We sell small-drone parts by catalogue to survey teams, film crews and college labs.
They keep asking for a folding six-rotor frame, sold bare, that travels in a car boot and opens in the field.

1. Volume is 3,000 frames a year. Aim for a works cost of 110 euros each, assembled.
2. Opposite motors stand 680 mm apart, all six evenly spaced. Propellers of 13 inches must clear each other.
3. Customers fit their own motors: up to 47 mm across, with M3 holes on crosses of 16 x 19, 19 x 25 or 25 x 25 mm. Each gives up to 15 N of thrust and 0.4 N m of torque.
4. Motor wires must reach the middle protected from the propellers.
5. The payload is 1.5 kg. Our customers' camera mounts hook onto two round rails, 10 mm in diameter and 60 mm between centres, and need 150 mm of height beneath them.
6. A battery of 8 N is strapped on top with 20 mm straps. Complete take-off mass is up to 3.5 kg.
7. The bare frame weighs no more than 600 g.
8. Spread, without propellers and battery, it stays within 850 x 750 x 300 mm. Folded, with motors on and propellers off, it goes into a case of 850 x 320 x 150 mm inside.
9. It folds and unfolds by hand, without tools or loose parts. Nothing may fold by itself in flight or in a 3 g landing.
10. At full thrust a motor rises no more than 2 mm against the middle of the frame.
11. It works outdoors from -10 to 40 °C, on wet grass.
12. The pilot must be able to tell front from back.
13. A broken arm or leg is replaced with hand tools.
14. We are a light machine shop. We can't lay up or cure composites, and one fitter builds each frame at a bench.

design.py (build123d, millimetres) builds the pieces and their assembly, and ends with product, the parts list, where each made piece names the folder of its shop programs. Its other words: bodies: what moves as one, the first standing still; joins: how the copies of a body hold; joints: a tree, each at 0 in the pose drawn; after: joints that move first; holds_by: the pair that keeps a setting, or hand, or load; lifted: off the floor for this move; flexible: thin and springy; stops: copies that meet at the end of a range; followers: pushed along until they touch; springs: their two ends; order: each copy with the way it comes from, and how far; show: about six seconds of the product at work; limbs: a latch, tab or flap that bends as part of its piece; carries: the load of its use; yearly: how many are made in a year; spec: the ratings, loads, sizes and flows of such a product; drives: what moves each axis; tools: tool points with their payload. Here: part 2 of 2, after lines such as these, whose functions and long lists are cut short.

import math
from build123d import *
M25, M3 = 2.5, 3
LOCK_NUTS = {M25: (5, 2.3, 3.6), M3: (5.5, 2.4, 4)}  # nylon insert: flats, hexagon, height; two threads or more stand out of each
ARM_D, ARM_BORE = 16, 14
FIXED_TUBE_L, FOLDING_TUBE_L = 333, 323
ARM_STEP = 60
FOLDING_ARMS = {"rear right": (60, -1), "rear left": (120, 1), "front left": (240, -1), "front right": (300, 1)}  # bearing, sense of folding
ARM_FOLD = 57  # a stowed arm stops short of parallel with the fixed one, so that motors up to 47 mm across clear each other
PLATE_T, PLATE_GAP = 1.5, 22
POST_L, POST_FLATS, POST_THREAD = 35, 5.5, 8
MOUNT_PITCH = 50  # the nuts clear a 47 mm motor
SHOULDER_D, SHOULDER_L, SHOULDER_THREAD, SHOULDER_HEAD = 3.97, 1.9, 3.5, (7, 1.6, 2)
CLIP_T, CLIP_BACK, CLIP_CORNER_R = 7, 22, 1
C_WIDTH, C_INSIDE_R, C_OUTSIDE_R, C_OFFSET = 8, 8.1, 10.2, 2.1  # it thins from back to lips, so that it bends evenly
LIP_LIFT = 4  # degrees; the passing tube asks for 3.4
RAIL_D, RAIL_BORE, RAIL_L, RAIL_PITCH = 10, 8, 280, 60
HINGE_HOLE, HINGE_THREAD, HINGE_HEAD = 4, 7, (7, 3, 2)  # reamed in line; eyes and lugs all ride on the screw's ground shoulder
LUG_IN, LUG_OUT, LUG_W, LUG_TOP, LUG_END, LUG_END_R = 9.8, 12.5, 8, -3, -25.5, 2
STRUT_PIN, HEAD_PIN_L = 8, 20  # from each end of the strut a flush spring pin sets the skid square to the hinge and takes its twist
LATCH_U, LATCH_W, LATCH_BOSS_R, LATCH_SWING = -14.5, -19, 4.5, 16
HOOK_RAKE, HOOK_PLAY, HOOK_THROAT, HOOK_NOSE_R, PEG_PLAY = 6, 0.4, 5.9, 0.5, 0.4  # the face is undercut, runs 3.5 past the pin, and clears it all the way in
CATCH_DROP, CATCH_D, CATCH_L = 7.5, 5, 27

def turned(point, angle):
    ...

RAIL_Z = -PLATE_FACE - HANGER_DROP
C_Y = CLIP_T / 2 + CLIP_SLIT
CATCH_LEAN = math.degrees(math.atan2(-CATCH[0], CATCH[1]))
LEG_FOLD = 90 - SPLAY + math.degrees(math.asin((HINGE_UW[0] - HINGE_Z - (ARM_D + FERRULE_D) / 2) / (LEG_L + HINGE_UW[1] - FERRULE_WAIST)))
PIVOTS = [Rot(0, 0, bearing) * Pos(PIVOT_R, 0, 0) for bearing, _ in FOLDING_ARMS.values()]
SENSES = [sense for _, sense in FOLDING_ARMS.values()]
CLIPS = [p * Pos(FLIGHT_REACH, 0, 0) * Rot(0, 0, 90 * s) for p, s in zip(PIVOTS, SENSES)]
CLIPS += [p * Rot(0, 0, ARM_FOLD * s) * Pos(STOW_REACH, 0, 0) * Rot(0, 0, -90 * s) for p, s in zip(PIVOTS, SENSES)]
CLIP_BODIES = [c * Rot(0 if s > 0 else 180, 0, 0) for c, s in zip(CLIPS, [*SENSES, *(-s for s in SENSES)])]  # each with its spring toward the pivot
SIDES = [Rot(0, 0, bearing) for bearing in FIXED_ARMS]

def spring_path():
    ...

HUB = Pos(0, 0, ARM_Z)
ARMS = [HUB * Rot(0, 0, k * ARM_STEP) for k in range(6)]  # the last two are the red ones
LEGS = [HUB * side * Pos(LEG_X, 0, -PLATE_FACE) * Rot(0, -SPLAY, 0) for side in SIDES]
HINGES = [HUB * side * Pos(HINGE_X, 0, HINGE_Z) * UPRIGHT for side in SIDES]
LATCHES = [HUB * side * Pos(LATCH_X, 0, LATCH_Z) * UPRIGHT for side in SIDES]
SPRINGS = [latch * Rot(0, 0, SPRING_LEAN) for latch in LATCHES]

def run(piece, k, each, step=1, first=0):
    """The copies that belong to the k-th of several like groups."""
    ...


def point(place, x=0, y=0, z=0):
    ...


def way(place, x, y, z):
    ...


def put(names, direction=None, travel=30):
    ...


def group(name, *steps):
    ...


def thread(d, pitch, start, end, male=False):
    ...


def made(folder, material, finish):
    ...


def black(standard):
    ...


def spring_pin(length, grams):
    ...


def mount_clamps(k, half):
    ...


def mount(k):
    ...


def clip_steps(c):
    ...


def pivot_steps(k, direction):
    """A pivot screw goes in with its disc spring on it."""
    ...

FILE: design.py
def arm_steps(k):
    p, n = PIVOTS[k], k + 1
    return [
        group(f"flight clip {n}", put([f"Arm clip-{n}"]), *clip_steps(k)),
        group(f"stow clip {n}", put([f"Arm clip-{n + 4}"]), *clip_steps(k + 4)),
        group(f"arm {n}", put([f"Arm socket-{n}"]), put(run("Pivot insert", k, 2, 2), UP, 8), put(run("Pivot insert", k, 2, 2, 1), DOWN, 8),
              put([f"Cross nut-{n}"], way(p, 0, -1, 0), 8), put([f"Folding arm tube-{n}"], way(p, 1, 0, 0), 40),
              put([f"Cross screw-{n}"], way(p, 0, 1, 0)), put([f"@flight clip {n}"], way(p, 1, 0, 0), FOLDING_TUBE_L)),
        put([f"@arm {n}"], UP), *pivot_steps(k, DOWN), put(run("Clip screw", k, 4, 2, 1), DOWN, 10),
        put([f"@stow clip {n}"], UP), put(run("Clip screw", k + 4, 4, 2, 1), DOWN, 10),
    ]


def leg_steps(k):
    leg, n = LEGS[k], k + 1
    out, inward, down, front, back = way(leg, 1, 0, 0), way(leg, -1, 0, 0), way(leg, 0, 0, -1), way(leg, 0, -1, 0), way(leg, 0, 1, 0)
    unhook = turned((-CATCH_D, 0), CATCH_LEAN - HOOK_RAKE)
    return [
        group(f"foot {n}", put([f"Ferrule-{n}"]), put([f"Skid brace-{n}"], down), put(run("Ferrule screw", k, 2), out, 20),
              put(run("Skid collar", k, 2), inward, 15), put(run("Collar screw", k, 2), out, 12), put([f"Skid-{n}"], front, RAIL_L),
              put(run("Skid cap", k, 2, 2), back, 10), put(run("Skid cap", k, 2, 2, 1), front, 10)),
        group(f"leg {n}", put([f"Leg head-{n}"]), put(run("Friction ring", k, 2, 2), front, 5), put(run("Friction ring", k, 2, 2, 1), back, 5),
              put([f"Leg strut-{n}"], down, 45), put([f"Head pin-{n}"], out, 25), put([f"Strut nut-{n}"], front, 10), put([f"Strut screw-{n}"], back, 20),
              put([f"Latch spring-{n}"], inward, 15), put(run("Latch spacer", k, 2), front), put(run("Latch cheek", k, 2, 2), front, 10), put(run("Cheek screw", k, 4, 2), front, 10),
              put(run("Latch cheek", k, 2, 2, 1), back, 10), put(run("Cheek screw", k, 4, 2, 1), back, 10),
              put([f"@foot {n}"], down, 25), put([f"Ferrule pin-{n}"], out, 20)),
        {"put": [f"@leg {n}"], "path": [way(SIDES[k], unhook[0], 0, unhook[1]), [0, 0, -30]]},
        put([f"Hinge screw-{n}"], front, 35), put([f"Hinge nut-{n}"], back, 10),
    ]


def mount_steps(k):
    """A mount is built aside with its nuts slack, slid on as one, levelled and tightened; it comes off as one to take its motor."""
    return [group(f"mount {k + 1}", put([f"Motor plate-{k + 1}"]), put(mount_clamps(k, "upper"), DOWN, 15), put(mount_clamps(k, "lower"), DOWN, 15),
                  put(run("Mount screw", k, 4), DOWN), put(run("Mount nut", k, 4), UP, 10)),
            put([f"@mount {k + 1}"], way(ARMS[k], 1, 0, 0), 2 * MOUNT_PITCH)]


UP, DOWN = [0, 0, 1], [0, 0, -1]
CARBON = "carbon-epoxy laminate"
ALLOY = "aluminium 6061-T6"
WEAVE, MATT, NYLON = "#38383a plastic", "#1e1e20 plastic", "#1b1b1c plastic"
BLUE_ANODISED, RED_ANODISED, ORANGE_ANODISED = "#2f6fc0 anodised aluminium", "#b3231c anodised aluminium", "#d9481c anodised aluminium"
BLACK_ANODISED = "black anodised aluminium"  # bare aluminium corrodes against wet carbon
FOLDS = [f"{name} arm" for name in FOLDING_ARMS]
LEG_NAMES = ("right", "left")
ARM_INDEX = [bearing // ARM_STEP for bearing, _ in FOLDING_ARMS.values()]
TUBES = ["Fixed arm tube-1", "Folding arm tube-1", "Folding arm tube-2", "Fixed arm tube-2", "Folding arm tube-3", "Folding arm tube-4"]
LIPS = [(f"clip {c + 1} {'upper' if way(clip, 0, 0, s) == UP else 'lower'} lip", c, s) for c, clip in enumerate(CLIP_BODIES) for s in (1, -1)]
C_ROOT = turned((-(C_INSIDE_R + C_OUTSIDE_R + C_OFFSET) / 2, 0), -20)  # where each half of a clip's spring leaves its link
SMALL_NUT = {"bought": "nylon-insert lock nut M2.5, 5 across flats, 3.6 high", "material": "cold-heading steel C10C", "finish": "zinc steel", "grams": 0.35,
             "threads": [thread(M25, 0.45, (0, 0, 0), (0, 0, LOCK_NUTS[M25][2]))]}
SPRING_TIPS = [tuple(spring_path() @ t) for t in (0, 1)]

product = {
    "name": "Folding carbon hexacopter frame, mm",
    "yearly": 3000,
    "pieces": {
        "Centre plate": made("centre_plate", CARBON, WEAVE),
        "Tray": made("tray", CARBON, WEAVE),
        "Motor plate": made("motor_plate", CARBON, WEAVE),
        "Latch cheek": made("latch_cheek", CARBON, MATT),
        "Skid brace": made("skid_brace", CARBON, MATT),
        "Fixed arm tube": made("fixed_tube", CARBON, MATT),
        "Folding arm tube": made("folding_tube", CARBON, MATT),
        "Leg strut": made("leg_strut", CARBON, MATT),
        "Rail": made("rail", CARBON, MATT),
        "Skid": made("rail", CARBON, MATT),
        "Root clamp": made("root_clamp", ALLOY, BLACK_ANODISED),
        "Hinge clamp": made("hinge_clamp", ALLOY, BLACK_ANODISED),
        "Cross bar": made("cross_bar", ALLOY, ORANGE_ANODISED),
        "Blue motor clamp": made("motor_clamp", ALLOY, BLUE_ANODISED),
        "Red motor clamp": made("motor_clamp", ALLOY, RED_ANODISED),
        "Rail hanger": made("rail_hanger", ALLOY, ORANGE_ANODISED),
        "Latch bar": made("latch_bar", ALLOY, BLACK_ANODISED),
        "Latch spacer": made("latch_spacer", ALLOY, BLACK_ANODISED),
        "Ferrule": made("ferrule", ALLOY, BLACK_ANODISED),
        "Skid collar": made("skid_collar", ALLOY, BLACK_ANODISED),
        "Arm socket": made("arm_socket", "PA6-GF30", NYLON),
        "Arm clip": made("arm_clip", "PA6-GF30", NYLON),
        "Leg head": made("leg_head", "PA6-GF30", NYLON),
        "Grommet": made("grommet", "silicone", "black rubber"),
        "Skid cap": made("skid_cap", "rubber EPDM", "black rubber"),
        "Latch spring": {**made("latch_spring", "stainless spring steel 301", "stainless steel"), "flexible": True},
        "Tray post": {"bought": "hexagon standoff M3 x 35, female-female, 5.5 across flats, anodised aluminium", "material": ALLOY, "finish": BLACK_ANODISED, "grams": 2.2,
                      "threads": [thread(M3, 0.5, (0, 0, 0), (0, 0, POST_THREAD)), thread(M3, 0.5, (0, 0, POST_L), (0, 0, POST_L - POST_THREAD))]},
        "Pivot screw": {**black("shoulder screw 4 x 1.9, M2.5, with locking patch"), "material": "bolt steel 23MnB4", "grams": 0.8,
                        "threads": [thread(M25, 0.45, (0, 0, -SHOULDER_L), (0, 0, -SHOULDER_L - SHOULDER_THREAD), male=True)]},
        "Disc spring": {**black("disc spring DIN 2093 B, 8 x 4.2 x 0.3, 118 N"), "material": "spring steel", "grams": 0.09, "flexible": True},
        "Pivot insert": {"bought": "INSERT M2.5x4"},
        "Clip insert": {"bought": "INSERT M2.5x4"},
        "Clip screw": black("ISO7380 M2.5x5"),
        "Hanger screw": black("ISO7380 M2.5x6"),
        "Latch bar screw": black("ISO7380 M2.5x6"),
        "Cheek screw": black("ISO7380 M2.5x6"),
        "Cross screw": black("ISO7380 M2.5x25"),
        "Cross nut": SMALL_NUT,
        "Post screw": {"bought": "ISO7380 M3x6", "finish": "stainless steel"},
        "Mount screw": black("ISO7380 M2.5x25"),
        "Mount nut": SMALL_NUT,
        "Root screw": black("ISO4762 M2.5x30"),
        "Ferrule screw": {"bought": "ISO4762 M2.5x6", "finish": "stainless steel"},
        "Root dowel": {"bought": "ISO2338 2x5", "finish": "stainless steel"},
        "Head pin": spring_pin(HEAD_PIN_L, 0.3),
        "Ferrule pin": spring_pin(ARM_D, 0.24),
        "Collar screw": {"bought": "ISO4762 M2.5x10", "finish": "stainless steel"},
        "Strut screw": black("ISO7380 M2.5x14"),
        "Strut nut": {**SMALL_NUT, "finish": "blackened steel"},
        "Hinge screw": {**black("shoulder screw 4 x 25, M3, 12.9"), "material": "alloy steel 12.9", "grams": 3.6,
                        "threads": [thread(M3, 0.5, (0, 0, -2 * LUG_OUT), (0, 0, -2 * LUG_OUT - HINGE_THREAD), male=True)]},
        "Hinge nut": black("ISO10511 M3"),
        "Friction ring": {"bought": "ORING 5x1.5", "material": "rubber EPDM", "finish": "black rubber"},
    },
    "bodies": {
        "hub": ["Centre plate-1"],
        **{name: [f"Arm socket-{k + 1}", f"Folding arm tube-{k + 1}", f"Cross nut-{k + 1}", f"Cross screw-{k + 1}", *run("Pivot insert", k, 2),
                  *run("Pivot screw", k, 2), *mount(ARM_INDEX[k])] for k, name in enumerate(FOLDS)},
        **{f"{name} leg": [*(f"{piece}-{k + 1}" for piece in ("Leg head", "Leg strut", "Head pin", "Strut screw", "Strut nut", "Ferrule", "Ferrule pin", "Skid brace", "Skid", "Latch spring")),
                           *(c for piece in ("Friction ring", "Ferrule screw", "Skid collar", "Collar screw", "Skid cap") for c in run(piece, k, 2))]
           for k, name in enumerate(LEG_NAMES)},
        **{f"{name} latch": [*run("Latch cheek", k, 2), *run("Latch spacer", k, 2), *run("Cheek screw", k, 4)] for k, name in enumerate(LEG_NAMES)},
    },
    "joins": [
        *([i, f"Arm clip-{c + 1}", "overmould"] for c in range(len(CLIPS)) for i in run("Clip insert", c, 4)),
        *([i, f"Arm socket-{k + 1}", "overmould"] for k in range(4) for i in run("Pivot insert", k, 2)),
        *([f"Root dowel-{k + 1}", f"Root clamp-{k + 5}", "press"] for k in range(2)),
        *([f"{pin}-{k + 1}", f"{piece}-{k + 1}", "press"] for pin, piece in (("Head pin", "Leg head"), ("Ferrule pin", "Ferrule")) for k in range(2)),
        *([f"Leg head-{k + 1}", f"Leg strut-{k + 1}", "clamp"] for k in range(2)),
        *([f"Arm socket-{k + 1}", f"Folding arm tube-{k + 1}", "clamp"] for k in range(4)),
        # both halves of a split clamp grip the tube; the upper one is listed for each pair
        *([c, TUBES[k], "clamp"] for k in range(6) for c in mount_clamps(k, "upper")),
        *([c, f"Fixed arm tube-{k + 1}", "clamp"] for k in range(2) for c in run("Root clamp", k, 2)),
        *([c, f"Skid-{k + 1}", "clamp"] for k in range(2) for c in run("Skid collar", k, 2)),
        # rubber, stretched over its tube
        *([c, f"Skid-{k + 1}", "press"] for k in range(2) for c in run("Skid cap", k, 2)),
        *([c, f"Rail-{k + 1}", "press"] for k in range(2) for c in run("Grommet", k, 2)),
        *([f"Ferrule-{k + 1}", f"Leg strut-{k + 1}", "glue"] for k in range(2)),
    ],
    "joints": [
        *({"name": f"{name} fold", "type": "hinge", "on": "hub", "moves": name, "at": point(HUB * PIVOTS[k]), "axis": [0, 0, SENSES[k]], "range": [0, ARM_FOLD],
           "holds_by": [f"Arm clip-{k + 1}", f"Folding arm tube-{k + 1}"]} for k, name in enumerate(FOLDS)),
        *({"name": f"{name} leg fold", "type": "hinge", "on": "hub", "moves": f"{name} leg", "at": point(HINGES[k]), "axis": way(HINGES[k], 0, 0, 1),
           "range": [0, round(LEG_FOLD, 1)], "after": {f"{name} latch": LATCH_SWING}, "lifted": True,
           "holds_by": [f"Friction ring-{2 * k + 1}", f"Hinge clamp-{k + 1}"]} for k, name in enumerate(LEG_NAMES)),
        *({"name": f"{name} latch", "type": "hinge", "on": f"{name} leg", "moves": f"{name} latch", "at": point(LATCHES[k]), "axis": way(LATCHES[k], 0, 0, 1),
           "range": [0, LATCH_SWING]} for k, name in enumerate(LEG_NAMES)),
    ],
    "limbs": [{"name": name, "of": f"Arm clip-{c + 1}", "box": [[-CLIP_BACK, C_Y, min(s * C_ROOT[1], s * PLATE_GAP)], [ARM_D, C_Y + C_WIDTH, max(s * C_ROOT[1], s * PLATE_GAP)]],
               "at": point(HUB * CLIP_BODIES[c], C_ROOT[0], C_Y + C_WIDTH / 2, s * C_ROOT[1]), "axis": way(CLIP_BODIES[c], 0, -s, 0), "range": [0, LIP_LIFT]} for name, c, s in LIPS],
    "followers": [{"joint": name, "between": [name, f"Folding arm tube-{c % 4 + 1}"], "toward": -1} for name, c, s in LIPS],
    "stops": [
        *({"joint": f"{name} fold", "at": at, "between": [f"Folding arm tube-{k + 1}", f"Arm clip-{c}"]} for k, name in enumerate(FOLDS) for at, c in ((0, k + 1), (ARM_FOLD, k + 5))),
        # down, the crown stops a leg inward and the latch holds it outward, against the landing load
        *({"joint": f"{name} leg fold", "at": 0, "between": [f"Leg head-{k + 1}", "Centre plate-1"]} for k, name in enumerate(LEG_NAMES)),
        *({"joint": f"{name} leg fold", "at": round(LEG_FOLD, 1), "between": [f"Ferrule-{k + 1}", f"Fixed arm tube-{k + 1}"]} for k, name in enumerate(LEG_NAMES)),
        *({"joint": f"{name} latch", "at": at, "between": [f"Latch cheek-{2 * k + 1}", f"Leg head-{k + 1}"]} for k, name in enumerate(LEG_NAMES) for at in (0, LATCH_SWING)),
    ],
    "springs": [{"copy": f"Latch spring-{k + 1}", "from": [f"{name} leg", point(SPRINGS[k], *SPRING_TIPS[0])], "to": [f"{name} latch", point(SPRINGS[k], *SPRING_TIPS[1])]}
                for k, name in enumerate(LEG_NAMES)],
    "order": [
        put(["Centre plate-1"]),
        put(run("Latch bar", 0, 2), DOWN, 15), put(run("Latch bar screw", 0, 4), UP, 10),
        *(step for k in range(4) for step in arm_steps(k)),
        *(step for n in range(1, 5) for step in (group(f"hanger {n}", put([f"Rail hanger-{n}"]), put([f"Grommet-{n}"], [0, 1, 0], 10)), put([f"@hanger {n}"], DOWN, 15))),
        put(run("Hanger screw", 0, 8), UP),
        # the root screws stand up through the lower plate first, and guide the clamps and the upper plate down
        put(run("Root screw", 0, 8), DOWN, 35),
        *(step for k in (1, 2) for step in (group(f"inner clamp {k}", put([f"Root clamp-{k + 4}"]), put([f"Root dowel-{k}"], DOWN, 8)), put([f"@inner clamp {k}"], UP))),
        put(run("Hinge clamp", 0, 2), UP, 45), put(run("Fixed arm tube", 0, 2), UP), put(run("Root clamp", 0, 4), UP),
        group("deck", put(["Centre plate-2"]), put(run("Tray post", 0, 6), UP, 10), put(run("Post screw", 0, 6), DOWN, 10)),
        put(["@deck"], UP, 20), put(run("Cross bar", 0, 4), UP, 10),
        put(run("Clip screw", 0, 32, 2), UP, 10), *(step for k in range(4) for step in pivot_steps(k, UP)),
        put(["Tray-1"], UP, 10), put(run("Post screw", 1, 6), UP, 10),
        put(run("Rail", 0, 2), [0, -1, 0], RAIL_L),
        *(step for k in range(2) for step in leg_steps(k)),
        *(step for k in range(6) for step in mount_steps(k)),
    ],
    "show": [
        {"move": {f"{name} fold": ARM_FOLD for name in FOLDS}, "seconds": 1.5},
        {"move": {f"{name} latch": LATCH_SWING for name in LEG_NAMES}, "seconds": 0.3},
        {"move": {f"{name} leg fold": round(LEG_FOLD, 1) for name in LEG_NAMES}, "seconds": 1.3},
        {"move": {f"{name} leg fold": 0 for name in LEG_NAMES}, "seconds": 1.3},
        {"move": {f"{name} latch": 0 for name in LEG_NAMES}, "seconds": 0.3},
        {"move": {f"{name} fold": 0 for name in FOLDS}, "seconds": 1.5},
    ],
    "drives": [],  # every axis is moved by hand, and the frame is sold without its rotors
    "tools": [{"on": "Rail-1", "at": point(HUB, 0, 0, RAIL_Z), "payload_kg": 1.5}],
    "carries": [{"on": ["Rail-1", "Rail-2"], "newtons": 15}, {"on": ["Tray-1"], "newtons": 8}],
    "spec": {"grams": 600, "size": [738, 650, 263],
             "loads": [{"on": f"Motor plate-{k + 1}", "newtons": 15, "way": UP} for k in range(2)]},  # full thrust, on a fixed and on a folding arm
}
